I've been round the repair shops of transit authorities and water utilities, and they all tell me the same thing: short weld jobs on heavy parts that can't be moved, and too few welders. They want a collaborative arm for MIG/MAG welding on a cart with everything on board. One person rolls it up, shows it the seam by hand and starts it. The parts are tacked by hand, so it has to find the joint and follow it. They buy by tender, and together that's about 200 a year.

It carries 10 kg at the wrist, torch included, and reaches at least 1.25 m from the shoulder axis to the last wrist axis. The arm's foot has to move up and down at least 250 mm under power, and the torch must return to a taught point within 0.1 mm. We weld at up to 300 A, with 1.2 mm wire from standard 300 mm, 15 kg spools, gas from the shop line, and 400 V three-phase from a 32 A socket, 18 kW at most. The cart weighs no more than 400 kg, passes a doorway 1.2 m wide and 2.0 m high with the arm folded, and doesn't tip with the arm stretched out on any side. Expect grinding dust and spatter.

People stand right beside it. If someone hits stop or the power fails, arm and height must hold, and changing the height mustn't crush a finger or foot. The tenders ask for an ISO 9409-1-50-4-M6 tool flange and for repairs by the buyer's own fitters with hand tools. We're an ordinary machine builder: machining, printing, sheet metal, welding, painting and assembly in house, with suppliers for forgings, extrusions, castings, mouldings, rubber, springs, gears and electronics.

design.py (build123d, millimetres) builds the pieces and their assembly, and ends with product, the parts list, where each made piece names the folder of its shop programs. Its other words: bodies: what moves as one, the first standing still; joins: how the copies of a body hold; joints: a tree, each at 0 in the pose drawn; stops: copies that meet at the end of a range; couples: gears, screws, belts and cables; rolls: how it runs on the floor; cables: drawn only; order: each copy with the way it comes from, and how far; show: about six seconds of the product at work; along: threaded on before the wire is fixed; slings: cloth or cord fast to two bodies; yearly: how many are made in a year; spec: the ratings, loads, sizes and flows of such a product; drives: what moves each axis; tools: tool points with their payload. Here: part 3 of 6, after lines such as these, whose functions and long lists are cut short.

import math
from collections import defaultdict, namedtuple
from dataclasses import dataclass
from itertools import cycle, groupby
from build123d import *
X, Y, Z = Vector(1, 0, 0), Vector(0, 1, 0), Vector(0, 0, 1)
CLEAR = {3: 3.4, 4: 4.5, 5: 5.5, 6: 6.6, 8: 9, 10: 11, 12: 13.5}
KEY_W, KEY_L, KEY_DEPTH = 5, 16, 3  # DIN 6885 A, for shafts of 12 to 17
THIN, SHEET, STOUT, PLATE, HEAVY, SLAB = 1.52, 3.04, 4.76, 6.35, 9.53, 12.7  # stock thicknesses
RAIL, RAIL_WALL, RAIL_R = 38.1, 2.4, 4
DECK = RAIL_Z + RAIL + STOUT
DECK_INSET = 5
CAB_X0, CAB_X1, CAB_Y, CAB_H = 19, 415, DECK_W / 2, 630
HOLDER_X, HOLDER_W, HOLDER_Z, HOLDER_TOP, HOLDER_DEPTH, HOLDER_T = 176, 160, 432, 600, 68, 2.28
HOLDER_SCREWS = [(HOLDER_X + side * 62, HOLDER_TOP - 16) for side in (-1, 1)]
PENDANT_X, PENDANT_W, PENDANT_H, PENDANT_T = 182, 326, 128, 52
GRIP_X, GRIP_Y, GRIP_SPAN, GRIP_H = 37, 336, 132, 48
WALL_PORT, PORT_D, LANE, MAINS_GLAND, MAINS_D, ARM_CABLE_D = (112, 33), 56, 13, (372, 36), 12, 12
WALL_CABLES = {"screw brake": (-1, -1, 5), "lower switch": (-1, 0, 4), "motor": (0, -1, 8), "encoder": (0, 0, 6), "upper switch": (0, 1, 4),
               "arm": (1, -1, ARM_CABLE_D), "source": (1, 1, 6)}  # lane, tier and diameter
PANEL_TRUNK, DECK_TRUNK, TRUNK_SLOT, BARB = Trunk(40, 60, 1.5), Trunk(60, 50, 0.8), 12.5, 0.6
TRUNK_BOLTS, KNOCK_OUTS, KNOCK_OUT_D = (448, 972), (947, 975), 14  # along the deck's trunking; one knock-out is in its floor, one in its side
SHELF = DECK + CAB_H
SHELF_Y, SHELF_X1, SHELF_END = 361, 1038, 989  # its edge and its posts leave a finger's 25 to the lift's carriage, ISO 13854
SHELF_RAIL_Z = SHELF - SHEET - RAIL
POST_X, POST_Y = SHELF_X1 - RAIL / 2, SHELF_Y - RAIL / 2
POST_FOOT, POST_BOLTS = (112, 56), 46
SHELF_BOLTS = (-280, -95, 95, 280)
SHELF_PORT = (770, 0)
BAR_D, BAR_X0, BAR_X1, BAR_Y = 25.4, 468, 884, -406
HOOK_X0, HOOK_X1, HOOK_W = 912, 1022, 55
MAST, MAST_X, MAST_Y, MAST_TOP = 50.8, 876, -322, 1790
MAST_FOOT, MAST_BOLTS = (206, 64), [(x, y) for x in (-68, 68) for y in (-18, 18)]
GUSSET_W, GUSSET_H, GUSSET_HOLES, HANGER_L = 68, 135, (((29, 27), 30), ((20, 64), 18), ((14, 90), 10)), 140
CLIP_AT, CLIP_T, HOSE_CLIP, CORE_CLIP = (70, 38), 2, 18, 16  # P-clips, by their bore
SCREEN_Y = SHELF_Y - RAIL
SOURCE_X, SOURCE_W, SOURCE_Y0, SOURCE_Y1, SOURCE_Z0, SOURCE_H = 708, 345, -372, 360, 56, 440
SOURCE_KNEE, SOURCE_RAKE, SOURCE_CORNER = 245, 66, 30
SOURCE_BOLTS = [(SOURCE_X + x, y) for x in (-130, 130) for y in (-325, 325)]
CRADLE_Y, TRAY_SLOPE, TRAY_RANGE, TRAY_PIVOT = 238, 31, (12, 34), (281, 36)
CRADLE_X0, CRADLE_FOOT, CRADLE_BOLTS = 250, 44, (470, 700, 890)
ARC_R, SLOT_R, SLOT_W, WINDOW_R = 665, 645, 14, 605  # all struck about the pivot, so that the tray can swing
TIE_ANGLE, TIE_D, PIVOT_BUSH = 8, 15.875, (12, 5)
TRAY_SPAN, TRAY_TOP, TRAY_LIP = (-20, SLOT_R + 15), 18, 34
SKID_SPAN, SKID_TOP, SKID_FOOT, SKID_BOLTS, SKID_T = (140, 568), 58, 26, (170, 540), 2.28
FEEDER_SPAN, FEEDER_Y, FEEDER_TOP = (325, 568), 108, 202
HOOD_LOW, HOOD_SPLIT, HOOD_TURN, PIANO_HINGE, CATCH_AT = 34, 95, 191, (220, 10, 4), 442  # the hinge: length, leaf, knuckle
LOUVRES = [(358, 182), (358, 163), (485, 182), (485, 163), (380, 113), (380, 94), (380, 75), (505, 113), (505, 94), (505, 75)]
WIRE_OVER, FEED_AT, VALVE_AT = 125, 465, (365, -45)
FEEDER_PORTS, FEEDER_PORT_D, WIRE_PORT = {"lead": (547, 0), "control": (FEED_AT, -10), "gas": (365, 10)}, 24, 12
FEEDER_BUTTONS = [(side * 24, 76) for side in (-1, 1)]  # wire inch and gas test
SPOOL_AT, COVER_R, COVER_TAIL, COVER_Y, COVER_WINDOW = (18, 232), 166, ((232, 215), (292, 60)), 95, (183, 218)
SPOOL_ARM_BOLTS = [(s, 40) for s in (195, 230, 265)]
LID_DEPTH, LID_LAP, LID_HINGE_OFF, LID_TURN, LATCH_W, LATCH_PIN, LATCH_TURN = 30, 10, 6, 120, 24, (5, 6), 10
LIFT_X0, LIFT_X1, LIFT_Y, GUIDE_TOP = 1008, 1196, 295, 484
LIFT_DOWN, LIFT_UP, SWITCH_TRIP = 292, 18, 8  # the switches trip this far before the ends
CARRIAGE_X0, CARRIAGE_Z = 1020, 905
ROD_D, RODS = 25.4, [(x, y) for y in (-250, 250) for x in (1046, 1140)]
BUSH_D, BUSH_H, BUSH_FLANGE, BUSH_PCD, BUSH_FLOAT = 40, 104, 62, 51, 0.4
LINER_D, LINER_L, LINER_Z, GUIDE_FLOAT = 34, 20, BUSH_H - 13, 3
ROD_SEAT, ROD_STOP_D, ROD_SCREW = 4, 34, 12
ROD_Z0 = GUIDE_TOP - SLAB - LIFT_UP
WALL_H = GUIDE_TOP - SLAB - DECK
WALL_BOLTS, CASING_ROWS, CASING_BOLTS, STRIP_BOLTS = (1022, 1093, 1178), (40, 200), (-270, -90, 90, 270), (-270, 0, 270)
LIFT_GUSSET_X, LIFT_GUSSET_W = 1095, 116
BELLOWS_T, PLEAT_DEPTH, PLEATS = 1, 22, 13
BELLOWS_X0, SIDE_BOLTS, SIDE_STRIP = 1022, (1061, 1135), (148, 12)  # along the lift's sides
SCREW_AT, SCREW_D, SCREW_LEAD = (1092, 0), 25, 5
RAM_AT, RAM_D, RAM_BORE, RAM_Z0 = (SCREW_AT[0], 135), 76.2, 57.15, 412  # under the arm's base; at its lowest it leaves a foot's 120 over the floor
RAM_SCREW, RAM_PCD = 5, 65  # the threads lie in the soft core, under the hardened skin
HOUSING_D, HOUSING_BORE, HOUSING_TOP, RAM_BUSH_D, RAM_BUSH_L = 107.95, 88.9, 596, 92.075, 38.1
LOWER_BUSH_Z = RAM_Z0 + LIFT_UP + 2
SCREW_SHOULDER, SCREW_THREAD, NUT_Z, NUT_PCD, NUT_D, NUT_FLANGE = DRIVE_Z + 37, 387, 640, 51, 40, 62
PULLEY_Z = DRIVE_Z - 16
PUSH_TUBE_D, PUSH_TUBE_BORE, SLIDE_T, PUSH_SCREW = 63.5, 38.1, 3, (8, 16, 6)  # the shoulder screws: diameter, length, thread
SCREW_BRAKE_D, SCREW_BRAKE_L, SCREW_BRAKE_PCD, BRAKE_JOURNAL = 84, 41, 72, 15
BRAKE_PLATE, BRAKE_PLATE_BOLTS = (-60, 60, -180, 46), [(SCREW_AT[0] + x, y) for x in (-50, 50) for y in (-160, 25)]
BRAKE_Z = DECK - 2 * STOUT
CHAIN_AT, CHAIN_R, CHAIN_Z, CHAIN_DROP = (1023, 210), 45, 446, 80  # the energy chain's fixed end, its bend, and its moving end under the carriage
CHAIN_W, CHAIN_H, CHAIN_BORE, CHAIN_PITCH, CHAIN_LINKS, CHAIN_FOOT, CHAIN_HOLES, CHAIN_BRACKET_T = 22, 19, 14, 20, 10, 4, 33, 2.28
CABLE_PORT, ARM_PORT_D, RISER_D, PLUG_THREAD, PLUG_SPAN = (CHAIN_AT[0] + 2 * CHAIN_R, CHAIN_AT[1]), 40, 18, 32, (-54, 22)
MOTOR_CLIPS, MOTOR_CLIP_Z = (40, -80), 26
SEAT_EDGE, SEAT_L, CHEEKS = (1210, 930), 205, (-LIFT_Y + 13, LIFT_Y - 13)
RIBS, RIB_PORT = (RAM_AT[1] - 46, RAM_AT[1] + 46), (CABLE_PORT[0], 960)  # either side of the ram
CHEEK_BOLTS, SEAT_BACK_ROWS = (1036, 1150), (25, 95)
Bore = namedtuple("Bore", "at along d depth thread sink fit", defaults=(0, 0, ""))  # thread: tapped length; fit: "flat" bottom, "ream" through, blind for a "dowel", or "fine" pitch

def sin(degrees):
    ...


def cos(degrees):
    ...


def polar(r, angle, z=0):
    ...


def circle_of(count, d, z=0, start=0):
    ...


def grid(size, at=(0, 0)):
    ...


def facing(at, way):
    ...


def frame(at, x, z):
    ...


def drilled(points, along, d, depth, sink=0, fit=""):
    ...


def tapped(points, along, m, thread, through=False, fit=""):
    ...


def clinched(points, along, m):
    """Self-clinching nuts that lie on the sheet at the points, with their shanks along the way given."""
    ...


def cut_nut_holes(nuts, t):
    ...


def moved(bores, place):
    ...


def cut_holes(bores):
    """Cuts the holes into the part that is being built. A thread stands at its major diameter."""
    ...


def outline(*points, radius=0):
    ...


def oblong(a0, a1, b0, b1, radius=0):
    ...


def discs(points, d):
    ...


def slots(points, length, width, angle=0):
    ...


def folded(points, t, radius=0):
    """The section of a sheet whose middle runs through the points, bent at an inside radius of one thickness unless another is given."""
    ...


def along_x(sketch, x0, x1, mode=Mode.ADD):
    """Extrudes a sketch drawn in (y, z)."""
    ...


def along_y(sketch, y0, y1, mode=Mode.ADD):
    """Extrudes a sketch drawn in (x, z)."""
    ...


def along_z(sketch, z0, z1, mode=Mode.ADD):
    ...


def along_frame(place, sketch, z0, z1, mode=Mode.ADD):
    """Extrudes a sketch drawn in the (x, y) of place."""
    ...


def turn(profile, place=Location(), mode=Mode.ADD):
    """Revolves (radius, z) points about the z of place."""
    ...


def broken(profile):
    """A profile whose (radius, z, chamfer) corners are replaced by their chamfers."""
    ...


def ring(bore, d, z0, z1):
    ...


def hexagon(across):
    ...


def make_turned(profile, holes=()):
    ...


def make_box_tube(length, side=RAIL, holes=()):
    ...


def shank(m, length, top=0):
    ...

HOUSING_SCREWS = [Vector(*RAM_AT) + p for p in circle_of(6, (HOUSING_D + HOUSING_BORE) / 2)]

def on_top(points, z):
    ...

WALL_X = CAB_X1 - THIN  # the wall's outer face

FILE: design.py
GROMMETS = {PORT_D: SHEET, ARM_PORT_D: SLAB, RISER_D: SLAB, KNOCK_OUT_D: DECK_TRUNK.t, WIRE_PORT: SKID_T, FEEDER_PORT_D: SKID_T}  # hole: panel


def grommet_profile(d, t, bore):
    r = d / 2
    return [(bore / 2, -t - 1.5), (r, -t - 1.5), (r + 1, -t), (r + 0.1, -t), (r + 0.1, 0), (r + 3, 0), (r + 3, 1.2), (r + 2, 2), (bore / 2, 2)]


def make_grommet(d):
    return make_turned(grommet_profile(d, GROMMETS[d], d - 5))


def make_cable_entry():
    """A rubber plate that grips each cable in a hole of its own."""
    holes = [Bore(Vector(LANE * lane, LANE * tier, 2), -Z, d, THIN + 3.5) for lane, tier, d in WALL_CABLES.values()]
    return make_turned(grommet_profile(PORT_D, THIN, 0), holes)


def make_cable_gland(d):
    with BuildPart() as gland:
        turn(broken([(0, -10), (12.5, -10), (12.5, 0), (15, 0), (15, 24, 5), (0, 24)]))
        along_z(hexagon(32), 0, 5)
        along_z(hexagon(31), 10, 18)
        turn([(0, -10), (8, -10), (8, 10), (d / 2, 10), (d / 2, 24), (0, 24)], mode=Mode.SUBTRACT)
    return gland.part


GRIP_HOLES = tapped([(0, side * GRIP_SPAN / 2, 0) for side in (-1, 1)], Z, 6, 12, through=True)


def make_bridge_handle():
    half = GRIP_SPAN / 2
    with BuildPart() as handle:
        along_x(outline((-half - 11, 0), (half + 11, 0), (half + 6, GRIP_H), (-half - 6, GRIP_H)), -12, 12)
        fillet(handle.edges().filter_by(Axis.X).group_by(Axis.Z)[-1], 16)
        along_x(oblong(11 - half, half - 11, -20, GRIP_H - 13, 10), -12, 12, Mode.SUBTRACT)
        cut_holes(GRIP_HOLES)
    return handle.part


def make_pendant_holder():
    t = HOLDER_T
    back, front, floor = -CAB_Y - t / 2, -CAB_Y - HOLDER_DEPTH - t / 2, HOLDER_Z - t / 2
    with BuildPart() as holder:
        along_x(folded([(back, HOLDER_TOP), (back, floor), (front, floor), (front, HOLDER_Z + 14)], t), HOLDER_X - HOLDER_W / 2, HOLDER_X + HOLDER_W / 2)
        along_y(slots([(HOLDER_X, HOLDER_TOP - 18)], 84, 16) + discs(HOLDER_SCREWS, CLEAR[5]), -CAB_Y - t, -CAB_Y, Mode.SUBTRACT)
    return holder.part


# The pendant's face is z = 0, with y up from its lower edge
PENDANT_SCREEN, SOFT_KEYS_H = (-108, 92, 17, 96), 11
PENDANT_KEYS = {"Green button": [(6, 112), (82, 112), (140, 74)], "White button": [(46, 112)], "Stop button": [(126, 108)]}


def make_pendant_case():
    half = PENDANT_W / 2
    with BuildPart() as case:
        along_z(outline((14 - half, 0), (half - 14, 0), (half, 30), (half - 4, PENDANT_H), (4 - half, PENDANT_H), (-half, 30), radius=12), -PENDANT_T, 0)
        chamfer(case.faces().sort_by(Axis.Z)[-1].edges(), 4)
        along_z(oblong(*PENDANT_SCREEN, 3), -2, 0, Mode.SUBTRACT)
        along_z(oblong(half - 34, half + 12, 12, 88, 12), -PENDANT_T + 2, -22)  # enabling grip
    return case.part


def make_pendant_screen():
    x0, x1, low, high = PENDANT_SCREEN
    with BuildPart() as screen:
        along_z(oblong(x0, x1, low + SOFT_KEYS_H, high, 3), -2, -0.5)
    return screen.part


def make_key_strip():
    with BuildPart() as strip:
        along_z(oblong(-10, 10, -36, 36, 4), 0, 1.5)
        along_z(slots([(0, 14 * k + 7) for k in range(-2, 2)], 22, 1), 0.8, 1.5, Mode.SUBTRACT)
    return strip.part


def make_soft_keys():
    """The row of keys under the screen."""
    x0, x1, low, _ = PENDANT_SCREEN
    with BuildPart() as strip:
        along_z(oblong(x0, x1, low, low + SOFT_KEYS_H, 3), -2, 0)
        along_z(slots([(x0 + k * (x1 - x0) / 8, low + SOFT_KEYS_H / 2) for k in range(1, 8)], 14, 1, 90), -0.7, 0, Mode.SUBTRACT)
    return strip.part


def make_push_button():
    return make_turned(broken([(0, 0), (11, 0), (11, 5, 1), (8, 5), (8, 8, 1), (0, 8)]))


def make_stop_button():
    return make_turned(broken([(0, 0), (10, 0), (10, 10), (17, 10), (17, 21, 4), (0, 21)]))


# ======== Shelf, handle bar and mast

CRADLE_SCREWS = [(x, side * (CRADLE_Y - CRADLE_FOOT + 14)) for side in (-1, 1) for x in CRADLE_BOLTS]
MAST_SCREWS = [(MAST_X + x, MAST_Y + y) for x, y in MAST_BOLTS]
SHELF_X0 = WALL_X + HEAVY
POST_L = SHELF_RAIL_Z - DECK - PLATE
SHELF_NUTS = clinched(on_top(CRADLE_SCREWS + MAST_SCREWS, 0), Z, 6)


def make_shelf_plate():
    with BuildPart() as plate:
        along_z(oblong(CAB_X1 + 1, SHELF_END, DECK_INSET - SHELF_Y, SHELF_Y - DECK_INSET, 4) - discs([SHELF_PORT], PORT_D), 0, SHEET)
        cut_nut_holes(SHELF_NUTS, SHEET)
    return plate.part


def shelf_rail_holes():
    """Room for the nuts of the mast's screws."""
    return drilled([(RAIL / 2, -y - POST_Y, x - SHELF_X0) for x, y in MAST_SCREWS if y < MAST_Y], -X, 13, RAIL_WALL + 1)


def make_shelf_rail():
    return make_box_tube(SHELF_X1 - SHELF_X0, holes=shelf_rail_holes())


def make_lift_screen():
    """Closes the lift's back, from the bushes' flanges up to the shelf's edge; its flanges lie on the posts."""
    x, y = SHELF_END + THIN / 2, SCREEN_Y - THIN / 2
    with BuildPart() as screen:
        along_z(folded([(POST_X - 4, -y), (x, -y), (x, y), (POST_X - 4, y)], THIN), GUIDE_TOP + 9, SHELF - SHEET - RAIL_R)
    return screen.part


def make_tube_plug():
    half = RAIL / 2 - RAIL_WALL + 0.02
    with BuildPart() as plug:
        along_z(oblong(-RAIL / 2, RAIL / 2, -RAIL / 2, RAIL / 2, RAIL_R), 0, 3)
        along_z(oblong(-half, half, -half, half, RAIL_R - RAIL_WALL) - oblong(2 - half, half - 2, 2 - half, half - 2), -12, 0)
    return plug.part


def make_shelf_cross_rail():
    return make_box_tube(2 * (SHELF_Y - RAIL))


def make_post():
    return make_box_tube(POST_L)


def make_mast():
    return make_box_tube(MAST_TOP - SHELF - PLATE, MAST)


def shelf_end_holes():
    return tapped([(0, y, HEAVY) for y in SHELF_BOLTS], -Z, 8, HEAVY, through=True)


def make_shelf_end():
    with BuildPart() as bar:
        along_z(oblong(-RAIL / 2, RAIL / 2, -SHELF_Y, SHELF_Y), 0, HEAVY)
        cut_holes(shelf_end_holes())
    return bar.part


def make_post_foot():
    with BuildPart() as foot:
        with BuildSketch():
            RectangleRounded(*POST_FOOT, 5)
            with Locations((-POST_BOLTS, 0), (POST_BOLTS, 0)):
                Circle(3.75, mode=Mode.SUBTRACT)
            Circle(5, mode=Mode.SUBTRACT)  # vents the post
        extrude(amount=PLATE)
    return foot.part


def make_bar_lug():
    reach = -BAR_Y - SHELF_Y
    with BuildPart() as lug:
        with BuildSketch():
            Circle(14.5)
            with Locations((reach / 2, 0)):
                Rectangle(reach, 29)
            Circle(CLEAR[8] / 2, mode=Mode.SUBTRACT)
        extrude(amount=STOUT)
    return lug.part


def handle_bar_holes():
    return tapped([(0, 0, 0)], Z, 8, 18) + tapped([(0, 0, BAR_X1 - BAR_X0)], -Z, 8, 18)


def make_handle_bar():
    return make_turned(ring(0, BAR_D, 0, BAR_X1 - BAR_X0), handle_bar_holes())


def make_lead_hook():
    """The work lead's clamp is parked in its slot."""
    with BuildPart() as hook:
        along_z(oblong(HOOK_X0, HOOK_X1, -SHELF_Y - HOOK_W, -SHELF_Y), 0, STOUT)
        fillet(hook.edges().filter_by(Axis.Z).group_by(Axis.Y)[0], 14)
        along_z(slots([((HOOK_X0 + HOOK_X1) / 2, 24 - SHELF_Y - HOOK_W)], 76, 22), 0, STOUT, Mode.SUBTRACT)
    return hook.part


def make_mast_foot():
    with BuildPart() as foot:
        with BuildSketch():
            RectangleRounded(*MAST_FOOT, 5)
            with Locations(*MAST_BOLTS):
                Circle(3.5, mode=Mode.SUBTRACT)
            Circle(8, mode=Mode.SUBTRACT)  # vents the mast
        extrude(amount=PLATE)
    return foot.part


def make_mast_gusset():
    with BuildPart() as gusset:
        along_z(outline((0, 8), (8, 0), (GUSSET_W, 0), (GUSSET_W, 8), (8, GUSSET_H), (0, GUSSET_H)), -STOUT / 2, STOUT / 2)
        for at, d in GUSSET_HOLES:
            along_z(discs([at], d), -STOUT, STOUT, Mode.SUBTRACT)
    return gusset.part


def clip_ring(bore):
    """The middle of a P-clip's ring, from its screw: beside it, and off the face that it lies on."""
    return bore / 2 + 11, bore / 2 + CLIP_T


HANGER_SCREW = (CLIP_AT[0], CLIP_AT[1] - clip_ring(HOSE_CLIP)[0])
HANGER_NUTS = clinched([(*HANGER_SCREW, STOUT)], -Z, 5)


def make_mast_hanger():
    x0, half = -MAST / 2 - 3, MAST / 2 + 3
    with BuildPart() as hanger:
        along_y(folded([(x0, STOUT / 2), (x0 + HANGER_L - STOUT / 2, STOUT / 2), (x0 + HANGER_L - STOUT / 2, -26)], STOUT), -half, half)
        fillet(hanger.edges().filter_by(Axis.X).group_by(Axis.Z)[0], 12)
        cut_nut_holes(HANGER_NUTS, STOUT)
    return hanger.part


def make_p_clip(bore):
    beside, off = clip_ring(bore)
    with BuildPart() as clip:
        along_x(discs([(beside, off)], 2 * off) + oblong(-8, beside, 0, CLIP_T), -8, 8)
        along_x(discs([(beside, off)], bore), -8, 8, Mode.SUBTRACT)
        along_z(discs([(0, 0)], CLEAR[5]), 0, CLIP_T, Mode.SUBTRACT)
    return clip.part


# ======== Power source; its front is y = 0, z = 0 is the deck

SOURCE_L = SOURCE_Y1 - SOURCE_Y0
SOURCE_TOP = SOURCE_Z0 + SOURCE_H
SOURCE_HOLES = tapped([(x - SOURCE_X, y - SOURCE_Y0, 0) for x, y in SOURCE_BOLTS], Z, 8, 18, through=True)
SOURCE_SOCKETS = {"Weld socket": [(-88, 50), (80, 50)], "Control socket": [(-22, 62), (-22, 38), (26, 50)]}


def source_body(grow):
    half, corner = SOURCE_W / 2 - 4 + grow, SOURCE_CORNER
    rows = [(SOURCE_Z0, 0), (SOURCE_Z0 + SOURCE_KNEE, 0), (SOURCE_TOP - 4 + grow, SOURCE_RAKE)]
    with BuildPart() as body:
        loft([Pos(Z=z) * outline((corner - half, y - grow), (half - corner, y - grow), (half, y - grow + corner), (half, SOURCE_L + grow), (-half, SOURCE_L + grow), (-half, y - grow + corner)) for z, y in rows], ruled=True)
    return body.part


def source_trim(*boxes):
    """What stands proud of the case within the boxes."""
    with BuildPart() as trim:
        for x0, x1, y0, y1, z0, z1 in boxes:
            along_z(oblong(x0, x1, y0, y1), z0, z1)
        add(source_body(4), mode=Mode.INTERSECT)
        add(source_body(0), mode=Mode.SUBTRACT)
    return trim.part


def make_source_case():
    with BuildPart() as case:
        add(source_body(0))
        for y in {y - SOURCE_Y0 for _, y in SOURCE_BOLTS}:  # skids
            along_y(oblong(-150, 150, 0, SOURCE_Z0), y - 18, y + 18)
        cut_holes(SOURCE_HOLES)
        turn(broken([(2.5, 0), (8, 0), (8, 8), (6, 8), (6, 26, 1), (2.5, 26)]), facing((-20, SOURCE_L, 432), Y))  # plug for the shop's gas line
        for side in (-1, 1):  # louvres
            along_x(slots([(y, SOURCE_Z0 + 60 + 22 * k) for y in (330, 480, 630) for k in range(8)], 110, 8), side * (SOURCE_W / 2 - 4) - 3, side * (SOURCE_W / 2 - 4) + 3, Mode.SUBTRACT)
    return case.part


TRIM_X = SOURCE_W / 2 - 62


def make_source_front():
    low = SOURCE_Z0 + 84
    with BuildPart() as front:
        add(source_trim((-TRIM_X, TRIM_X, -10, 90, low, SOURCE_TOP - 16)))
        along_y(outline((14 - TRIM_X, SOURCE_Z0 + SOURCE_KNEE + 15), (20 - TRIM_X, SOURCE_Z0 + SOURCE_KNEE + 15), (36 - TRIM_X, SOURCE_TOP - 40), (14 - TRIM_X, SOURCE_TOP - 40)), -10, 90, Mode.SUBTRACT)
        along_y(oblong(TRIM_X - 9.5, TRIM_X - 8, SOURCE_Z0 + SOURCE_KNEE, SOURCE_TOP - 24), -10, 90, Mode.SUBTRACT)  # seam of the flap over its controls
        along_x(outline((-4, low), (-12, low), (-12, low + 3), (-4, low + 12)), -TRIM_X, TRIM_X)  # lip over the sockets
    return front.part


def make_source_hood():
    half, knee = SOURCE_W / 2 + 5, SOURCE_Z0 + SOURCE_KNEE - 6
    return source_trim((-half, -TRIM_X, -10, 100, knee, SOURCE_TOP), (TRIM_X, half, -10, 100, knee, SOURCE_TOP), (-half, half, 100, SOURCE_L + 5, SOURCE_TOP - 40, SOURCE_TOP)) & source_hood_limit()


def source_hood_limit():
    with BuildPart() as limit:
        along_x(outline((-10, 0), (SOURCE_CORNER + 4, 0), (SOURCE_CORNER + 4, SOURCE_Z0 + SOURCE_KNEE), (SOURCE_CORNER + SOURCE_RAKE - 4, SOURCE_TOP - 40), (SOURCE_L + 5, SOURCE_TOP - 40), (SOURCE_L + 5, SOURCE_TOP), (-10, SOURCE_TOP)), -SOURCE_W, SOURCE_W)
    return limit.part


def make_source_bumper():
    """The same at both lower corners: z = 0 is its middle."""
    half, corner = SOURCE_W / 2 - 4, SOURCE_CORNER
    with BuildPart() as bumper:
        along_z(outline((TRIM_X, 0), (TRIM_X, -4), (half - corner + 4, -4), (half + 4, corner - 4), (half + 4, corner + 4), (half, corner + 4), (half, corner), (half - corner, 0)), -38, 38)
    return bumper.part


def make_weld_socket():
    return make_turned(broken([(6.5, 0), (19, 0), (19, 6, 2), (15, 6), (15, 14, 1), (6.5, 14)]))


def make_control_socket():
    return make_turned(broken([(0, 0), (10, 0), (10, 3), (8, 3), (8, 10, 0.5), (6, 10), (6, 3), (0, 3)]))


# ======== Cradle and feeder

TRAY = Pos(TRAY_PIVOT[0], 0, SHELF + TRAY_PIVOT[1]) * Rot(Y=-TRAY_SLOPE)
SKID_SCREWS = [(s, side * (FEEDER_Y + SKID_FOOT - 12)) for side in (-1, 1) for s in SKID_BOLTS]
CHASSIS_SCREWS = grid((190, 150), (sum(FEEDER_SPAN) / 2, 0))
FEED_SCREWS = grid((110, 30), (FEED_AT, -22))
VALVE_SCREWS = [(VALVE_AT[0] + x, VALVE_AT[1]) for x in (-20, 20)]
CATCH_SCREWS = [(CATCH_AT + x, 22 - FEEDER_Y) for x in (-15, 15)]
EURO_SCREWS = [(side * 30, WIRE_OVER) for side in (-1, 1)]
CHASSIS_T, HOOD_T = 2.28, 1.21


def on_arc(r, angle):
    return (TRAY_PIVOT[0] + r * cos(angle), TRAY_PIVOT[1] + r * sin(angle))


TIE_AT = on_arc(SLOT_R - 8, TIE_ANGLE)

def make_cradle_plate(side):
    """z = 0 is the shelf. The two sides are mirror images. The slot is struck about the tray's pivot, and its ends stop the clamping lever's stud."""
    t, low = STOUT, 2 * STOUT
    foot_angle, top_angle = math.degrees(math.asin((low - TRAY_PIVOT[1]) / ARC_R)), TRAY_RANGE[1] + 1.5
    play = math.degrees((SLOT_W - 8) / 2 / SLOT_R)
    with BuildSketch() as face:
        with BuildLine():
            Polyline((300, 58), (CRADLE_X0 + 14, 54), (CRADLE_X0, 30), (CRADLE_X0, low), on_arc(ARC_R, foot_angle))
            RadiusArc(on_arc(ARC_R, foot_angle), on_arc(ARC_R, top_angle), -ARC_R)
            Polyline(on_arc(ARC_R, top_angle), (775, 416), (750, 304))
            ThreePointArc((750, 304), (570, 112), (300, 58))
        make_face()
        with BuildLine():
            Line((560, 62), on_arc(WINDOW_R, 2.5))
            RadiusArc(on_arc(WINDOW_R, 2.5), on_arc(WINDOW_R, 27), -WINDOW_R)
            ThreePointArc(on_arc(WINDOW_R, 27), (710, 158), (560, 62))
        make_face(mode=Mode.SUBTRACT)
        with Locations(TRAY_PIVOT):
            SlotArc(Edge.make_circle(SLOT_R, start_angle=TRAY_RANGE[0] + play, end_angle=TRAY_RANGE[1] - play), SLOT_W, mode=Mode.SUBTRACT)
        add(discs([TRAY_PIVOT], PIVOT_BUSH[0] + 0.3) + discs([TIE_AT], CLEAR[8]), mode=Mode.SUBTRACT)
    with BuildPart() as plate:
        along_y(face.sketch, CRADLE_Y, CRADLE_Y + t)
        along_x(folded([(CRADLE_Y + t / 2, low + 4), (CRADLE_Y + t / 2, t / 2), (CRADLE_Y - CRADLE_FOOT, t / 2)], t), CRADLE_X0, on_arc(ARC_R, foot_angle)[0] - 2)
        along_z(discs(CRADLE_SCREWS, 7.5), 0, t, Mode.SUBTRACT)
        if side < 0:
            mirror(about=Plane.XZ, mode=Mode.REPLACE)
    return plate.part


def tie_bar_holes():
    return tapped([(0, 0, 0)], Z, 8, 16) + tapped([(0, 0, 2 * CRADLE_Y)], -Z, 8, 16)


def make_tie_bar():
    return make_turned(ring(0, TIE_D, 0, 2 * CRADLE_Y), tie_bar_holes())


def make_clamping_lever():
    with BuildPart() as lever:
        turn(broken([*shank(8, 16), (7, 0), (7, 8), (9.5, 8), (9.5, 30, 3), (0, 30)]))
        turn(broken([(0, 0), (5, 0), (6, 76, 2), (0, 76)]), facing((0, 0, 20), polar(1, 0, 0.2)))
    return lever.part


TRAY_NUTS = (clinched(on_top(SKID_SCREWS, TRAY_TOP - SHEET), Z, 6)
             + [nut for side in (-1, 1) for s, m in ((0, 6), (SLOT_R, 8)) for nut in clinched([(s, side * (CRADLE_Y - SHEET), 0)], Y * side, m)])


def make_feeder_tray():
    t, y, z = SHEET, CRADLE_Y - SHEET / 2, TRAY_TOP - SHEET / 2
    with BuildPart() as tray:
        along_x(folded([(-y, TRAY_TOP - TRAY_LIP), (-y, z), (y, z), (y, TRAY_TOP - TRAY_LIP)], t), *TRAY_SPAN)
        along_z(slots([(s, side * 175) for s in (100, 290, 480) for side in (-1, 1)], 160, 60), 0, TRAY_TOP, Mode.SUBTRACT)
        along_z(oblong(30, 590, -75, 75, 20), 0, TRAY_TOP, Mode.SUBTRACT)
        cut_nut_holes(TRAY_NUTS, t)
    return tray.part


SKID_NUTS = clinched(on_top(CHASSIS_SCREWS, SKID_TOP - SKID_T), Z, 5)


def make_feeder_skid():
    t = SKID_T
    half = [(FEEDER_Y - t / 2, SKID_TOP - t / 2), (FEEDER_Y - t / 2, TRAY_TOP + t / 2), (FEEDER_Y + SKID_FOOT, TRAY_TOP + t / 2)]
    with BuildPart() as skid:
        along_x(folded([(-y, z) for y, z in half[::-1]] + half, t), *SKID_SPAN)
        along_z(discs(SKID_SCREWS, CLEAR[6]), 0, TRAY_TOP + t, Mode.SUBTRACT)
        along_y(slots([(s, 38) for s in (185, 245)], 44, 14), -FEEDER_Y, t - FEEDER_Y, Mode.SUBTRACT)
        along_y(discs(SPOOL_ARM_BOLTS, CLEAR[5]), FEEDER_Y - t, FEEDER_Y, Mode.SUBTRACT)
        along_z(discs(FEED_SCREWS + VALVE_SCREWS + CATCH_SCREWS, 10.5) + discs(FEEDER_PORTS.values(), FEEDER_PORT_D), SKID_TOP - t, SKID_TOP, Mode.SUBTRACT)
        cut_nut_holes(SKID_NUTS, t)
    return skid.part


CHASSIS_NUTS = (clinched(on_top(FEED_SCREWS, SKID_TOP), Z, 5) + clinched(on_top(VALVE_SCREWS + CATCH_SCREWS, SKID_TOP), Z, 4)
                + clinched([(FEEDER_SPAN[1] - CHASSIS_T, y, z) for y, z in EURO_SCREWS], X, 4))


def make_feeder_chassis():
    t, top = CHASSIS_T, FEEDER_TOP - HOOD_T
    s0, s1, floor = FEEDER_SPAN[0] + t / 2, FEEDER_SPAN[1] - t / 2, SKID_TOP + t / 2
    with BuildPart() as chassis:
        along_y(folded([(s0, top), (s0, floor), (s1, floor), (s1, top)], t), 0.5 - FEEDER_Y, FEEDER_Y)
        fillet(chassis.edges().filter_by(Axis.X).group_by(Axis.Z)[-1], 2)
        along_z(discs(CHASSIS_SCREWS, CLEAR[5]) + discs(FEEDER_PORTS.values(), FEEDER_PORT_D + 4), SKID_TOP, SKID_TOP + t, Mode.SUBTRACT)
        along_x(discs([(0, WIRE_OVER)], 38) + discs(FEEDER_BUTTONS, 12.3), s1 - t, s1 + t, Mode.SUBTRACT)
        along_x(discs([(0, WIRE_OVER)], WIRE_PORT), s0 - t, s0 + t, Mode.SUBTRACT)
        cut_nut_holes(CHASSIS_NUTS, t)
    return chassis.part


HOOD_LIFT = (452, -60)
HOOD_LIFT_SCREWS = [(HOOD_LIFT[0] + x, HOOD_LIFT[1]) for x in (-16, 16)]


def hood_half(side):
    """One side and its share of the top, into the part that is being built."""
    t = HOOD_T
    y, z = FEEDER_Y + t / 2, FEEDER_TOP - t / 2
    along_x(folded([(side * y, HOOD_LOW), (side * y, z), (HOOD_SPLIT + side * 0.5, z)], t), FEEDER_SPAN[0] - 8, FEEDER_SPAN[1])
    along_y(slots(LOUVRES, 68, 9), -2 * y, 2 * y, Mode.SUBTRACT)


def make_feeder_hood():
    """It swings up and over, and bares the feed rolls."""
    with BuildPart() as hood:
        hood_half(-1)
        along_z(discs(HOOD_LIFT_SCREWS, CLEAR[4]), FEEDER_TOP - HOOD_T, FEEDER_TOP, Mode.SUBTRACT)
    return hood.part


def make_feeder_side():
    with BuildPart() as panel:
        hood_half(1)
    return panel.part


HOOD_HINGE = Pos(sum(FEEDER_SPAN) / 2 - 4, HOOD_SPLIT, FEEDER_TOP + PIANO_HINGE[2] / 2)


def make_hinge_leaf(side):
    """Half of a piano hinge along x; the fixed half, on the +y side, has the pin."""
    (length, leaf, d), count = PIANO_HINGE, 11
    with BuildPart() as half:
        along_x(oblong(side * (d / 2 + 0.3), side * leaf, -d / 2, 1 - d / 2), -length / 2, length / 2)
        for k in range(side < 0, count, 2):
            x = (k / count - 0.5) * length
            along_x(discs([(0, 0)], d) + oblong(0, side * d, 0.1 - d / 2, 1 - d / 2), x + 0.1, x + length / count - 0.1)
        along_x(discs([(0, 0)], 1.9 if side > 0 else 2.05), 0.1 - length / 2, length / 2 - 0.1, Mode.ADD if side > 0 else Mode.SUBTRACT)
    return half.part


def make_hood_catch():
    with BuildPart() as catch:
        along_z(oblong(CATCH_AT - 22, CATCH_AT + 22, -FEEDER_Y, 28 - FEEDER_Y, 2) - discs(CATCH_SCREWS, CLEAR[4]), 0, 2)
        along_z(oblong(CATCH_AT - 22, CATCH_AT + 22, -FEEDER_Y, 15 - FEEDER_Y, 2), 2, 14)
    return catch.part


HOOD_GRIP_HOLES = tapped([(x, 0, 0) for x in (-16, 16)], Z, 4, 9, through=True)


def make_hood_grip():
    with BuildPart() as grip:
        along_y(outline((-25, 0), (25, 0), (20, 16), (-20, 16), radius=2), -9, 9)
        along_y(oblong(-9, 9, -5, 9, 3), -9, 9, Mode.SUBTRACT)
        cut_holes(HOOD_GRIP_HOLES)
    return grip.part


FEED_FLOOR = SKID_TOP + CHASSIS_T
FEED_ROLL_D = 36
FEED_ROLL_AT = (FEED_AT + 26, WIRE_OVER - FEED_ROLL_D / 2 - 0.5)


def make_wire_drive():
    """Gear motor, wire guides and three rolls of a four-roll feed; the driven roll is a piece of its own."""
    with BuildPart() as drive:
        along_z(oblong(FEED_AT - 66, FEED_AT + 66, -46, 26, 4), FEED_FLOOR, FEED_FLOOR + 4)
        along_y(oblong(FEED_AT - 62, FEED_AT + 62, FEED_FLOOR, WIRE_OVER + 52, 6), 8, 26)
        along_y(discs([(FEED_AT, WIRE_OVER - 20)], 64), 26, 92)
        along_y(discs([(FEED_AT - 26, FEED_ROLL_AT[1]), *[(FEED_AT + s, WIRE_OVER + FEED_ROLL_D / 2 + 0.5) for s in (-26, 26)]], FEED_ROLL_D), -6, 8)
        for s0, s1 in ((FEED_AT - 62, FEED_AT - 46), (FEED_AT + 46, FEED_AT + 62)):
            along_x(oblong(-5, 8, WIRE_OVER - 5, WIRE_OVER + 5) - discs([(0, WIRE_OVER)], 2.5), s0, s1)
        along_y(discs([FEED_ROLL_AT], 10.1), 8, 24, Mode.SUBTRACT)
        along_z(discs(FEED_SCREWS, CLEAR[5]), FEED_FLOOR, FEED_FLOOR + 4, Mode.SUBTRACT)
    return drive.part


def make_feed_roll():
    r = FEED_ROLL_D / 2
    return make_turned([(0, -6), (r, -6), (r, -0.7), (r - 0.6, 0), (r, 0.7), (r, 7.8), (5, 7.8), (5, 23.8), (0, 23.8)])


def make_gas_valve():
    with BuildPart() as valve:
        along_z(oblong(-26, 26, -11, 11, 3), 0, 2)
        along_z(oblong(-13, 13, -11, 11), 2, 22)
        turn(ring(0, 26, 22, 54))
        along_y(discs([(0, 12)], 8), -24, 24)
        along_z(discs([(-20, 0), (20, 0)], CLEAR[4]), 0, 2, Mode.SUBTRACT)
    return valve.part


EURO_BODY, EURO_STEM, WELD_LUG_T, WELD_LUG_L = 14, 35, 3, 46


def make_euro_socket():
    with BuildPart() as socket:
        turn(broken([(1.5, -EURO_STEM), (6, -EURO_STEM), (6, -EURO_BODY), (18, -EURO_BODY), (18, 0), (24, 0), (24, 20, 2), (17, 20), (17, 6), (1.5, 6)]))
        along_z(slots([(0, 0)], 76, 20), 0, 3)
        turn(ring(0, 3, 0, 6), mode=Mode.SUBTRACT)
        along_z(discs([(-30, 0), (30, 0)], CLEAR[4]), 0, 3, Mode.SUBTRACT)
    return socket.part


def make_weld_lug():
    """In the Euro socket's frame; it lies on the shoulder behind the socket's M12 stem."""
    face = -EURO_BODY
    with BuildPart() as lug:
        along_z(discs([(0, 0)], 24) + oblong(-7, 7, -23, 0) - discs([(0, 0)], 13), face - WELD_LUG_T, face)
        along_y(discs([(0, FEEDER_PORTS["lead"][0] - FEEDER_SPAN[1])], 17), -WELD_LUG_L, -20)
    return lug.part


def make_feeder_button():
    return make_turned(broken([(0, -18), (6, -18), (6, 0), (8, 0), (8, 2, 0.6), (4.5, 2), (4.5, 5, 0.6), (0, 5)]))


def make_spool_arm():
    with BuildPart() as arm:
        along_y(outline((SPOOL_AT[0] - 45, SPOOL_AT[1]), (SKID_SPAN[0], 27), (280, 27), (280, 60), (SPOOL_AT[0] + 5, SPOOL_AT[1] + 45), radius=8), FEEDER_Y, FEEDER_Y + PLATE)
        along_y(discs(SPOOL_ARM_BOLTS, 6.5) + discs([SPOOL_AT], CLEAR[12]), FEEDER_Y, FEEDER_Y + PLATE, Mode.SUBTRACT)
    return arm.part


LID_SEAM, TAIL_R = LID_DEPTH - COVER_Y, 10
TAIL_CORNERS = [Vector(COVER_TAIL[1][0] - 14, COVER_TAIL[1][1] + TAIL_R), Vector(COVER_TAIL[0][0] - 30, COVER_TAIL[0][1])]


def cover_outline(inset):
    """Round the spool, with a tail that leads the wire to the feeder."""
    with BuildSketch() as sketch:
        with Locations(SPOOL_AT):
            Circle(COVER_R)
        with Locations(*TAIL_CORNERS):
            Circle(TAIL_R)
        make_hull()
    return offset(sketch.sketch, -inset) if inset else sketch.sketch


def on_seam(at, out):
    """A frame on the seam between shell and lid: x points out of the cover, y into the lid."""
    out = Vector(out.X, 0, out.Y)
    return frame((at.X, LID_SEAM, at.Y), out, Y.cross(out))


TAIL_NORMAL = (TAIL_CORNERS[1] - TAIL_CORNERS[0]).cross(Z).normalized()
LID_HINGE = on_seam(Vector(SPOOL_AT) + polar(COVER_R + LID_HINGE_OFF, 180 - TRAY_SLOPE), polar(1, 180 - TRAY_SLOPE))
LID_LATCH = on_seam((TAIL_CORNERS[0] + TAIL_CORNERS[1]) / 2 + TAIL_NORMAL * TAIL_R, TAIL_NORMAL)


def make_spool_shell():
    heel = LID_HINGE_OFF / cos(180 - LID_TURN)  # the open lid lies against it
    with BuildPart() as shell:
        along_y(cover_outline(0), LID_SEAM, FEEDER_Y)
        along_y(cover_outline(3.3), LID_SEAM - LID_LAP, LID_SEAM)
        along_frame(LID_HINGE, discs([(0, 0)], 8) + oblong(-LID_HINGE_OFF - 2, heel, -8, 0), -12, 12)
        along_frame(LID_HINGE, discs([(0, 0)], 4), -30, 30)
        along_frame(LID_LATCH, outline((-1, -16), (1.5, -16), (1.5, -14), (-1, -8)), -LATCH_W / 2, LATCH_W / 2)
        along_y(cover_outline(3), LID_SEAM + 6, FEEDER_Y - 3, Mode.SUBTRACT)
        along_y(cover_outline(9), LID_SEAM - LID_LAP, LID_SEAM + 6, Mode.SUBTRACT)
        along_y(discs([SPOOL_AT], 32.3), 0, FEEDER_Y, Mode.SUBTRACT)
        along_x(discs([(0, WIRE_OVER)], 14) + oblong(LID_SEAM + 12, FEEDER_Y - 9, *COVER_WINDOW, 4), 200, 300, Mode.SUBTRACT)
    return shell.part


def make_spool_lid():
    with BuildPart() as lid:
        along_y(cover_outline(0), -COVER_Y, LID_SEAM)
        for side in (-1, 1):
            along_frame(LID_HINGE, discs([(0, 0)], 8) + oblong(-LID_HINGE_OFF - 4, 0, 0.3, 3.8) - discs([(0, 0)], 4.2), *sorted((side * 12.2, side * 30)))
            along_frame(LID_LATCH, Pos(*LATCH_PIN) * oblong(-7, 3.5, -3.5, 3.5, 2), *sorted((side * (LATCH_W / 2 + 0.2), side * (LATCH_W / 2 + 3))))
        along_frame(LID_LATCH, discs([LATCH_PIN], 3), -LATCH_W / 2 - 1, LATCH_W / 2 + 1)
        along_y(cover_outline(3), 3 - COVER_Y, LID_SEAM, Mode.SUBTRACT)
    return lid.part


def make_spool_latch():
    """A rocker on the lid with a spring of its own; a thumb on its tail lifts its hook off the shell."""
    rocker = outline((2, 6), (2, -16.1), (0.2, -16.1), (0.2, -17.5), (3, -22), (5, -22), (7, 6), (7, 28), (4, 28), (4, 6))
    with BuildPart() as latch:
        along_z(rocker + discs([LATCH_PIN], 7) - discs([LATCH_PIN], 3.2), -LATCH_W / 2, LATCH_W / 2)
    return latch.part


SPOOL_AXLE_HOLE = tapped([(0, 0, FEEDER_Y)], -Z, 12, 27, through=True)


def make_spool_axle():
    """Its end seats on the steel arm; the collar only traps the cover."""
    return make_turned([(0, -62), (14, -62), (14, -58), (10, -58), (10, 58), (22, 58), (22, FEEDER_Y - 3), (16, FEEDER_Y - 3), (16, FEEDER_Y), (0, FEEDER_Y)], SPOOL_AXLE_HOLE)


def make_spool_hub():
    return make_turned([(10.05, -58), (15, -58), (15, -68), (25.2, -68), (25.2, 50), (52, 50), (52, 58), (10.05, 58)])


def make_spool_nut():
    return make_turned(broken([(25.2, -66), (36, -66, 2), (36, -50), (25.2, -50)]))


def make_wire_spool():
    half = [(25.75, 50), (150, 50), (150, 45), (140, 45)]
    return make_turned(half + [(r, -z) for r, z in half[::-1]])


# ======== Lift

GUIDE_Z = GUIDE_TOP - SLAB
CARRIAGE_TOP = CARRIAGE_Z + SLAB
LIFT_WALL_Y = LIFT_Y - SLAB / 2
CASING_X = LIFT_X1 + BELLOWS_T
GUIDE_SCREWS = [(x, side * LIFT_WALL_Y) for side in (-1, 1) for x in WALL_BOLTS]
CHEEK_SCREWS = [(x, y) for y in CHEEKS + RIBS for x in CHEEK_BOLTS]
# The upper switch sees the ram, and trips when the ram's end has risen past it; the lower one trips when it sees the ball nut, and then the push tube
TOP_SWITCH, SWITCH_L = facing((*RAM_AT, RAM_Z0 + LIFT_UP - SWITCH_TRIP), polar(1, -120)), 60
BOTTOM_SWITCH = (0, NUT_Z - 10 - LIFT_DOWN + SWITCH_TRIP - DECK)
TOP_SWITCH_GAP = 1.2
BOTTOM_SWITCH_TIP = Vector(SCREW_AT[0] - NUT_FLANGE / 2 - 1.5, BOTTOM_SWITCH[0], DECK + BOTTOM_SWITCH[1])
RISER_AT = (CHAIN_AT[0], WALL_PORT[0] + LANE)  # the arm's cable rises here, and turns over into the chain
CLIP_SCREWS = [(y, MOTOR_CLIP_Z + clip_ring(CORE_CLIP)[0]) for y in MOTOR_CLIPS]
LIFT_NUTS = clinched([(LIFT_X0, *at) for at in CLIP_SCREWS], X, 5)
CHAIN_TOP = CARRIAGE_Z - CHAIN_DROP
CHAIN_FOOT_SCREWS = [(CHAIN_AT[0], CHAIN_AT[1] + side * CHAIN_HOLES / 2) for side in (-1, 1)]
CHAIN_HEAD_SCREWS = [(CABLE_PORT[0] + side * CHAIN_HOLES / 2, CABLE_PORT[1]) for side in (-1, 1)]
CHAIN_BRACKET_SCREWS = [(CABLE_PORT[0] - 42, CABLE_PORT[1] + side * 7) for side in (-1, 1)]
CHAIN_NUTS = clinched(on_top(CHAIN_HEAD_SCREWS, CHAIN_TOP + CHAIN_BRACKET_T), -Z, 4)


def lift_wall_holes():
    return tapped([(x, 0, WALL_H) for x in WALL_BOLTS], -Z, 6, 14) + tapped([(CASING_X, 0, z) for z in CASING_ROWS], -X, 5, 10)


def make_lift_wall():
    with BuildPart() as wall:
        along_y(oblong(LIFT_X0, CASING_X, 0, WALL_H), -SLAB / 2, SLAB / 2)
        cut_holes(lift_wall_holes())
    return wall.part


def make_lift_back():
    with BuildPart() as back:
        along_x(oblong(SLAB - LIFT_Y, LIFT_Y - SLAB, 0, WALL_H - 1) - discs([WALL_PORT], PORT_D) - discs([BOTTOM_SWITCH], 8.4), LIFT_X0, LIFT_X0 + SHEET)
        cut_nut_holes(LIFT_NUTS, SHEET)
    return back.part


def make_lift_gusset():
    with BuildPart() as gusset:
        along_z(outline((0, 12), (12, 0), (LIFT_GUSSET_W, 0), (LIFT_GUSSET_W, 10), (10, WALL_H - 6), (0, WALL_H - 6)), -PLATE / 2, PLATE / 2)
    return gusset.part


def side_holes(y):
    """For the strips that hold the bellows on a plate's two sides."""
    return [b for side in (-1, 1) for b in tapped([(x, side * y, SLAB / 2) for x in SIDE_BOLTS], Y * -side, 5, 10)]


def bush_screws(z):
    return [Vector(x, y) + p for x, y in RODS for p in circle_of(4, BUSH_PCD, z, 45)]


def guide_plate_holes():
    """The plate floats on the welded walls until the ram's housing has set it."""
    return (tapped(bush_screws(SLAB), -Z, 5, SLAB, through=True) + drilled(on_top(GUIDE_SCREWS, SLAB), -Z, 6 + GUIDE_FLOAT, SLAB)
            + tapped(on_top(CHAIN_FOOT_SCREWS, SLAB), -Z, 4, SLAB, through=True) + drilled(on_top([CHAIN_AT, RISER_AT], SLAB), -Z, RISER_D, SLAB)
            + tapped([(LIFT_X1, y, SLAB / 2) for y in CASING_BOLTS], -X, 5, 10) + side_holes(GUIDE_SPAN[3]))


GUIDE_SPAN, GUIDE_PORTS = (LIFT_X0 - 4, LIFT_X1, -LIFT_Y - 4, LIFT_Y + 4), {SCREW_AT: PUSH_TUBE_D + 6, RAM_AT: HOUSING_D + 0.15, CABLE_PORT: CHAIN_W + 12}
CARRIAGE_SPAN, CARRIAGE_PORTS = (CARRIAGE_X0, LIFT_X1, -LIFT_Y, LIFT_Y), {SCREW_AT: 32, CABLE_PORT: PLUG_THREAD + 0.5}


def make_guide_plate():
    with BuildPart() as plate:
        along_z(oblong(*GUIDE_SPAN), 0, SLAB)
        along_z(discs(RODS, BUSH_D + BUSH_FLOAT) + [discs([at], d) for at, d in GUIDE_PORTS.items()], 0, SLAB, Mode.SUBTRACT)
        cut_holes(guide_plate_holes())
    return plate.part


CASING_SCREWS = [(side * LIFT_WALL_Y, z) for side in (-1, 1) for z in CASING_ROWS] + [(y, WALL_H + SLAB / 2) for y in CASING_BOLTS]


def make_lift_casing():
    with BuildPart() as casing:
        along_x(oblong(-LIFT_Y - 2, LIFT_Y + 2, 1, WALL_H + SLAB + 1, 2) - discs(CASING_SCREWS, CLEAR[5]), CASING_X, CASING_X + THIN)
    return casing.part


def make_linear_bush():
    """The ram alone squares the carriage; the rods only keep it from turning. Each bush has one short liner in a ball seat, and its bore is relieved
    for 9 mrad of tilt. It floats to its rod, and is tightened last, with the lift down."""
    bore, screws = ROD_D / 2 + 1, circle_of(4, BUSH_PCD, 8, 45)
    with BuildPart() as bush:
        turn(broken([(bore, -SLAB, 0.6), (BUSH_D / 2, -SLAB, 0.6), (BUSH_D / 2, 0), (BUSH_FLANGE / 2, 0), (BUSH_FLANGE / 2, 8, 0.6), (BUSH_D / 2, 8), (BUSH_D / 2, BUSH_H, 1), (bore, BUSH_H, 0.6)]))
        with Locations((0, 0, LINER_Z)):
            Sphere(LINER_D / 2, mode=Mode.SUBTRACT)
        cut_holes(drilled(screws, -Z, CLEAR[5], 8) + drilled(screws, -Z, 9, 5))
    return bush.part


def make_bush_liner():
    with BuildPart() as liner:
        turn(ring(ROD_D + 0.04, BUSH_D, -LINER_L / 2, LINER_L / 2))
        Sphere(LINER_D / 2 - 0.01, mode=Mode.INTERSECT)
    return liner.part


ROD_L = CARRIAGE_Z + ROD_SEAT - ROD_Z0


def guide_rod_holes():
    return tapped([(0, 0, 0)], Z, ROD_SCREW, 22) + tapped([(0, 0, ROD_L)], -Z, ROD_SCREW, 22)


def guide_rod_profile():
    return broken([(0, 0), (ROD_D / 2, 0, 1.2), (ROD_D / 2, ROD_L, 0.6), (0, ROD_L)])


def make_guide_rod():
    return make_turned(guide_rod_profile(), guide_rod_holes())


def make_rod_stop():
    return make_turned(ring(CLEAR[ROD_SCREW], ROD_STOP_D, -STOUT, 0))


RAM_L, BUFFER_H = CARRIAGE_Z - RAM_Z0, CARRIAGE_Z - HOUSING_TOP - LIFT_DOWN


def ram_screws(z):
    return circle_of(12, RAM_PCD, z, 15)


def ram_profile():
    return broken([(RAM_BORE / 2, 0), (RAM_D / 2, 0, 1.5), (RAM_D / 2, RAM_L, 0.4), (RAM_BORE / 2, RAM_L)])


def ram_holes():
    return tapped(ram_screws(RAM_L), -Z, RAM_SCREW, 14)


def make_guide_ram():
    """Takes the arm's tilting moment. The 405 N m of 10 kg at full reach tilt the carriage by 0.9 mrad with the lift up, a third of what J2's reducer gives,
    and put 3.2 kN on each of the two bushes."""
    return make_turned(ram_profile(), ram_holes())


def ram_housing_profile():
    top, floor, seat = HOUSING_TOP - DECK, LOWER_BUSH_Z - DECK, RAM_BUSH_D / 2 + 0.025
    return broken([(HOUSING_BORE / 2, 0), (HOUSING_D / 2, 0, 0.4), (HOUSING_D / 2, top, 1), (seat, top, 0.5), (seat, floor), (HOUSING_BORE / 2, floor)])


def ram_housing_holes():
    switch = tapped([(0, 0, HOUSING_D / 2)], -Z, 8, (HOUSING_D - HOUSING_BORE) / 2 + 0.3, through=True, fit="fine")
    return tapped([p - Vector(*RAM_AT) for p in HOUSING_SCREWS], Z, 6, 14) + moved(switch, Pos(*RAM_AT, DECK).inverse() * TOP_SWITCH)


def make_ram_housing():
    """Both bushes sit in one bore. It hands the moment on as two level forces, to the guide plate and the deck. It is bonded into the guide plate
    once both are screwed down, so that the welded frame's errors don't strain it."""
    return make_turned(ram_housing_profile(), ram_housing_holes())


def make_ram_bush():
    return make_turned(broken([(RAM_D / 2 + 0.02, 0, 0.8), (RAM_BUSH_D / 2, 0, 0.8), (RAM_BUSH_D / 2, RAM_BUSH_L, 0.8), (RAM_D / 2 + 0.02, RAM_BUSH_L, 0.8)]))


def make_ram_buffer():
    return make_turned(ring(RAM_D - 0.8, 104, -BUFFER_H, 0))


def tube_screws(z):
    return [Vector(*SCREW_AT) + p for p in circle_of(4, NUT_PCD, z, 45)]


def carriage_holes():
    return (drilled(on_top(RODS, 0), Z, CLEAR[ROD_SCREW], SLAB) + drilled(on_top(CHEEK_SCREWS, 0), Z, CLEAR[8], SLAB) + drilled(tube_screws(0), Z, PUSH_SCREW[0] + 1, SLAB)
            + drilled([Vector(*RAM_AT) + p for p in ram_screws(0)], Z, CLEAR[RAM_SCREW], SLAB) + tapped(on_top(CHAIN_BRACKET_SCREWS, 0), Z, 5, SLAB, through=True)
            + tapped([(LIFT_X1, y, SLAB / 2) for y in STRIP_BOLTS], -X, 5, 10) + side_holes(CARRIAGE_SPAN[3]))


def make_carriage_plate():
    with BuildPart() as plate:
        along_z(oblong(*CARRIAGE_SPAN), 0, SLAB)
        for at, d in CARRIAGE_PORTS.items():
            along_z(discs([at], d), 0, SLAB, Mode.SUBTRACT)
        along_z(discs(RODS, ROD_D + 0.04), 0, ROD_SEAT, Mode.SUBTRACT)
        cut_holes(carriage_holes())
    return plate.part


def make_arm_connector():
    """Bulkhead socket with its plug below; z = 0 is the carriage plate's underside."""
    r, (low, high) = PLUG_THREAD / 2, PLUG_SPAN
    return make_turned(broken([(0, low), (12, low, 2), (12, -36), (18, -36, 1), (18, -4), (21, -4), (21, 0), (r, 0), (r, high, 1), (0, high)]))


def make_chain_bracket():
    """Holds the energy chain's moving end under the arm's plug."""
    t, (x, y) = CHAIN_BRACKET_T, CABLE_PORT
    top, low = CARRIAGE_Z - t / 2, CHAIN_TOP + t / 2
    with BuildPart() as bracket:
        along_y(folded([(x - 50, top), (x - 29, top), (x - 29, low), (x + 24, low)], t), y - 14, y + 14)
        along_z(discs(CHAIN_BRACKET_SCREWS, CLEAR[5]) + discs([CABLE_PORT], RISER_D), CHAIN_TOP, CARRIAGE_Z, Mode.SUBTRACT)
        cut_nut_holes(CHAIN_NUTS, t)
    return bracket.part


def chain_end_length(links):
    return (links + 0.75) * CHAIN_PITCH


def make_chain_end(links, flange_angle):
    """An end flange of the energy chain, which hangs from z = 0, with the links that stay straight over the whole stroke. It bends toward x."""
    bore = oblong(-CHAIN_BORE / 2, CHAIN_BORE / 2, -CHAIN_BORE / 2, CHAIN_BORE / 2)
    with BuildPart() as chain:
        along_z(slots([(0, 0)], CHAIN_HOLES + 12, CHAIN_W, flange_angle) - bore - discs(circle_of(2, CHAIN_HOLES, start=flange_angle), CLEAR[4]), -CHAIN_FOOT, 0)
        along_z(oblong(-CHAIN_H / 2, CHAIN_H / 2, -CHAIN_W / 2, CHAIN_W / 2) - bore, -chain_end_length(links), -CHAIN_FOOT)
        for k in range(links):  # between the cross bars
            along_x(Pos(0, -(k + 1) * CHAIN_PITCH) * oblong(-CHAIN_BORE / 2, CHAIN_BORE / 2, -CHAIN_PITCH / 4, CHAIN_PITCH / 4), -CHAIN_H, CHAIN_H, Mode.SUBTRACT)
    return chain.part


def make_bellows():
    """Pleated way cover round the lift's front and sides, with a flat tab at each end. Its pleats lie between the screw heads on the guide plate and those under the carriage."""
    z0, z1, foot = GUIDE_TOP + 12, CARRIAGE_Z - 12, GUIDE_SPAN[3]
    pleats = [(LIFT_X1 - PLEAT_DEPTH * (k % 2), LIFT_Y - PLEAT_DEPTH * (k % 2), z0 + k * (z1 - z0) / (2 * PLEATS)) for k in range(1, 2 * PLEATS + 1)]
    rows = [(LIFT_X1, foot, GUIDE_Z), (LIFT_X1, foot, z0), *pleats, (LIFT_X1, LIFT_Y, CARRIAGE_TOP)]
    with BuildPart() as bellows:
        loft([Pos(Z=z) * oblong(BELLOWS_X0, x + BELLOWS_T, -y - BELLOWS_T, y + BELLOWS_T) for x, y, z in rows], ruled=True)
        loft([Pos(Z=z) * oblong(BELLOWS_X0 - 5, x, -y, y) for x, y, z in rows], ruled=True, mode=Mode.SUBTRACT)
        along_y(discs([(x, z + SLAB / 2) for x in SIDE_BOLTS for z in (GUIDE_Z, CARRIAGE_Z)], CLEAR[5]), -foot - 4, foot + 4, Mode.SUBTRACT)
        along_x(discs([(y, z + SLAB / 2) for z, row in ((GUIDE_Z, CASING_BOLTS), (CARRIAGE_Z, STRIP_BOLTS)) for y in row], CLEAR[5]), LIFT_X1 - 1, LIFT_X1 + 2, Mode.SUBTRACT)
    return bellows.part


def make_side_strip():
    (length, height), middle = SIDE_STRIP, sum(SIDE_BOLTS) / 2
    with BuildPart() as strip:
        along_z(oblong(-length / 2, length / 2, -height / 2, height / 2, 1) - discs([(x - middle, 0) for x in SIDE_BOLTS], CLEAR[5]), 0, THIN)
    return strip.part


def make_bellows_strip():
    with BuildPart() as strip:
        along_x(oblong(-LIFT_Y, LIFT_Y, -7, SLAB + 2, 1) - discs([(y, SLAB / 2) for y in STRIP_BOLTS], CLEAR[5]), 0, SHEET)
    return strip.part


PUSH_TUBE_L = CARRIAGE_Z - SLIDE_T - NUT_Z


def push_tube_profile():
    length = PUSH_TUBE_L
    return broken([(NUT_D / 2 + 0.02, 0, 0.6), (PUSH_TUBE_D / 2, 0), (PUSH_TUBE_D / 2, length), (PUSH_TUBE_BORE / 2, length), (PUSH_TUBE_BORE / 2, 44), (NUT_D / 2 + 0.02, 44)])


def push_tube_holes():
    return tapped(circle_of(4, NUT_PCD, 0, 45), Z, 6, 14) + tapped(circle_of(4, NUT_PCD, PUSH_TUBE_L, 45), -Z, 6, 14)


def make_push_tube():
    return make_turned(push_tube_profile(), push_tube_holes())


def make_slide_washer():
    """The carriage rests on it. The shoulder screws leave the push tube 0.5 to each side and 0.3 along, so that the ball nut gets only thrust."""
    return make_turned(ring(32, PUSH_TUBE_D + 4.5, 0, SLIDE_T), drilled(circle_of(4, NUT_PCD, 0, 45), Z, PUSH_SCREW[0] + 0.4, SLIDE_T))


PULLEY_KEY_Z, BRAKE_KEY_Z = PULLEY_Z - 1 - KEY_L / 2, BRAKE_Z - 12


def cut_key_seat(d, z):
    along_x(slots([(0, z)], KEY_L, KEY_W, 90), d / 2 - KEY_DEPTH, d / 2, Mode.SUBTRACT)


def cut_keyway(bore, z0, z1):
    along_z(oblong(0, bore / 2 + KEY_W - KEY_DEPTH + 0.3, -KEY_W / 2 - 0.01, KEY_W / 2 + 0.01), z0, z1, Mode.SUBTRACT)


def make_ball_screw():
    r, tail, end = SCREW_D / 2, BRAKE_JOURNAL / 2, BRAKE_KEY_Z - 10 - SCREW_SHOULDER
    with BuildPart() as screw:
        turn(broken([(0, end), (tail, end, 0.5), (tail, -78), (8.5, -78, 0.5), (8.5, -53), (10, -53), (10, 0), (r, 0), (r, SCREW_THREAD, 1.2), (0, SCREW_THREAD)]))
        cut_key_seat(17, PULLEY_KEY_Z - SCREW_SHOULDER)
        cut_key_seat(BRAKE_JOURNAL, BRAKE_KEY_Z - SCREW_SHOULDER)
    return screw.part


def screw_brake_screws(z):
    return circle_of(3, SCREW_BRAKE_PCD, z, 90)


def brake_plate_holes():
    return tapped([Vector(*SCREW_AT) + p for p in screw_brake_screws(0)], Z, 4, STOUT, through=True)


def make_brake_plate():
    """Closes the deck under the pulleys; it is tightened with the brake shut, which centres it."""
    x0, x1, y0, y1 = BRAKE_PLATE
    with BuildPart() as plate:
        along_z(oblong(SCREW_AT[0] + x0, SCREW_AT[0] + x1, y0, y1, 8) - discs([SCREW_AT], 24) - discs(BRAKE_PLATE_BOLTS, 7.5), 0, STOUT)
        cut_holes(brake_plate_holes())
    return plate.part


def make_screw_brake():
    """Holds the screw itself, at 5 kN of thrust, whatever becomes of the belt."""
    r = SCREW_BRAKE_D / 2
    profile = [(0, -SCREW_BRAKE_L), (r, -SCREW_BRAKE_L, 1), (r, 0), (14.2, 0), (14.2, -4), (30.2, -4), (30.2, -10), (14.2, -10), (14.2, -24), (0, -24)]
    return make_turned(broken(profile), drilled(screw_brake_screws(0), -Z, CLEAR[4], SCREW_BRAKE_L))


def make_screw_brake_rotor():
    with BuildPart() as rotor:
        turn([(BRAKE_JOURNAL / 2, -22), (14, -22), (14, -9.9), (30, -9.9), (30, -4.1), (14, -4.1), (14, -2), (BRAKE_JOURNAL / 2, -2)])
        cut_keyway(BRAKE_JOURNAL, -22, -2)
    return rotor.part


def make_ball_nut():
    bore = SCREW_D / 2 + 0.2
    return make_turned(broken([(bore, -10), (NUT_FLANGE / 2, -10), (NUT_FLANGE / 2, 0), (NUT_D / 2, 0), (NUT_D / 2, 41, 0.8), (bore, 41)]), drilled(circle_of(4, NUT_PCD, 0, 45), -Z, CLEAR[6], 10))


SUPPORT_SCREWS, MOTOR_SCREWS = circle_of(4, 70, start=45), circle_of(4, 70, start=45)


def make_screw_support():
    """Flanged housing with a pair of angular contact bearings."""
    with BuildPart() as support:
        along_z(oblong(-34, 34, -34, 34, 8), 0, 15)
        turn(ring(0, 57, -6, 37))
        turn(ring(0, 30.2, -6, 37), mode=Mode.SUBTRACT)
        turn(ring(0, 36.2, 10, 27), mode=Mode.SUBTRACT)
        turn(ring(0, 44, -6, 0), mode=Mode.SUBTRACT)
        cut_holes(drilled(SUPPORT_SCREWS, Z, CLEAR[6], 15))
    return support.part


def make_support_races():
    return make_turned([(10, 0), (15, 0), (15, 10.02), (18, 10.02), (18, 26.98), (15, 26.98), (15, 37), (10, 37)])


def make_lock_nut():
    with BuildPart() as nut:
        along_z(hexagon(30), -11, 0)
        turn(ring(0, 20, -11, 0), mode=Mode.SUBTRACT)
    return nut.part
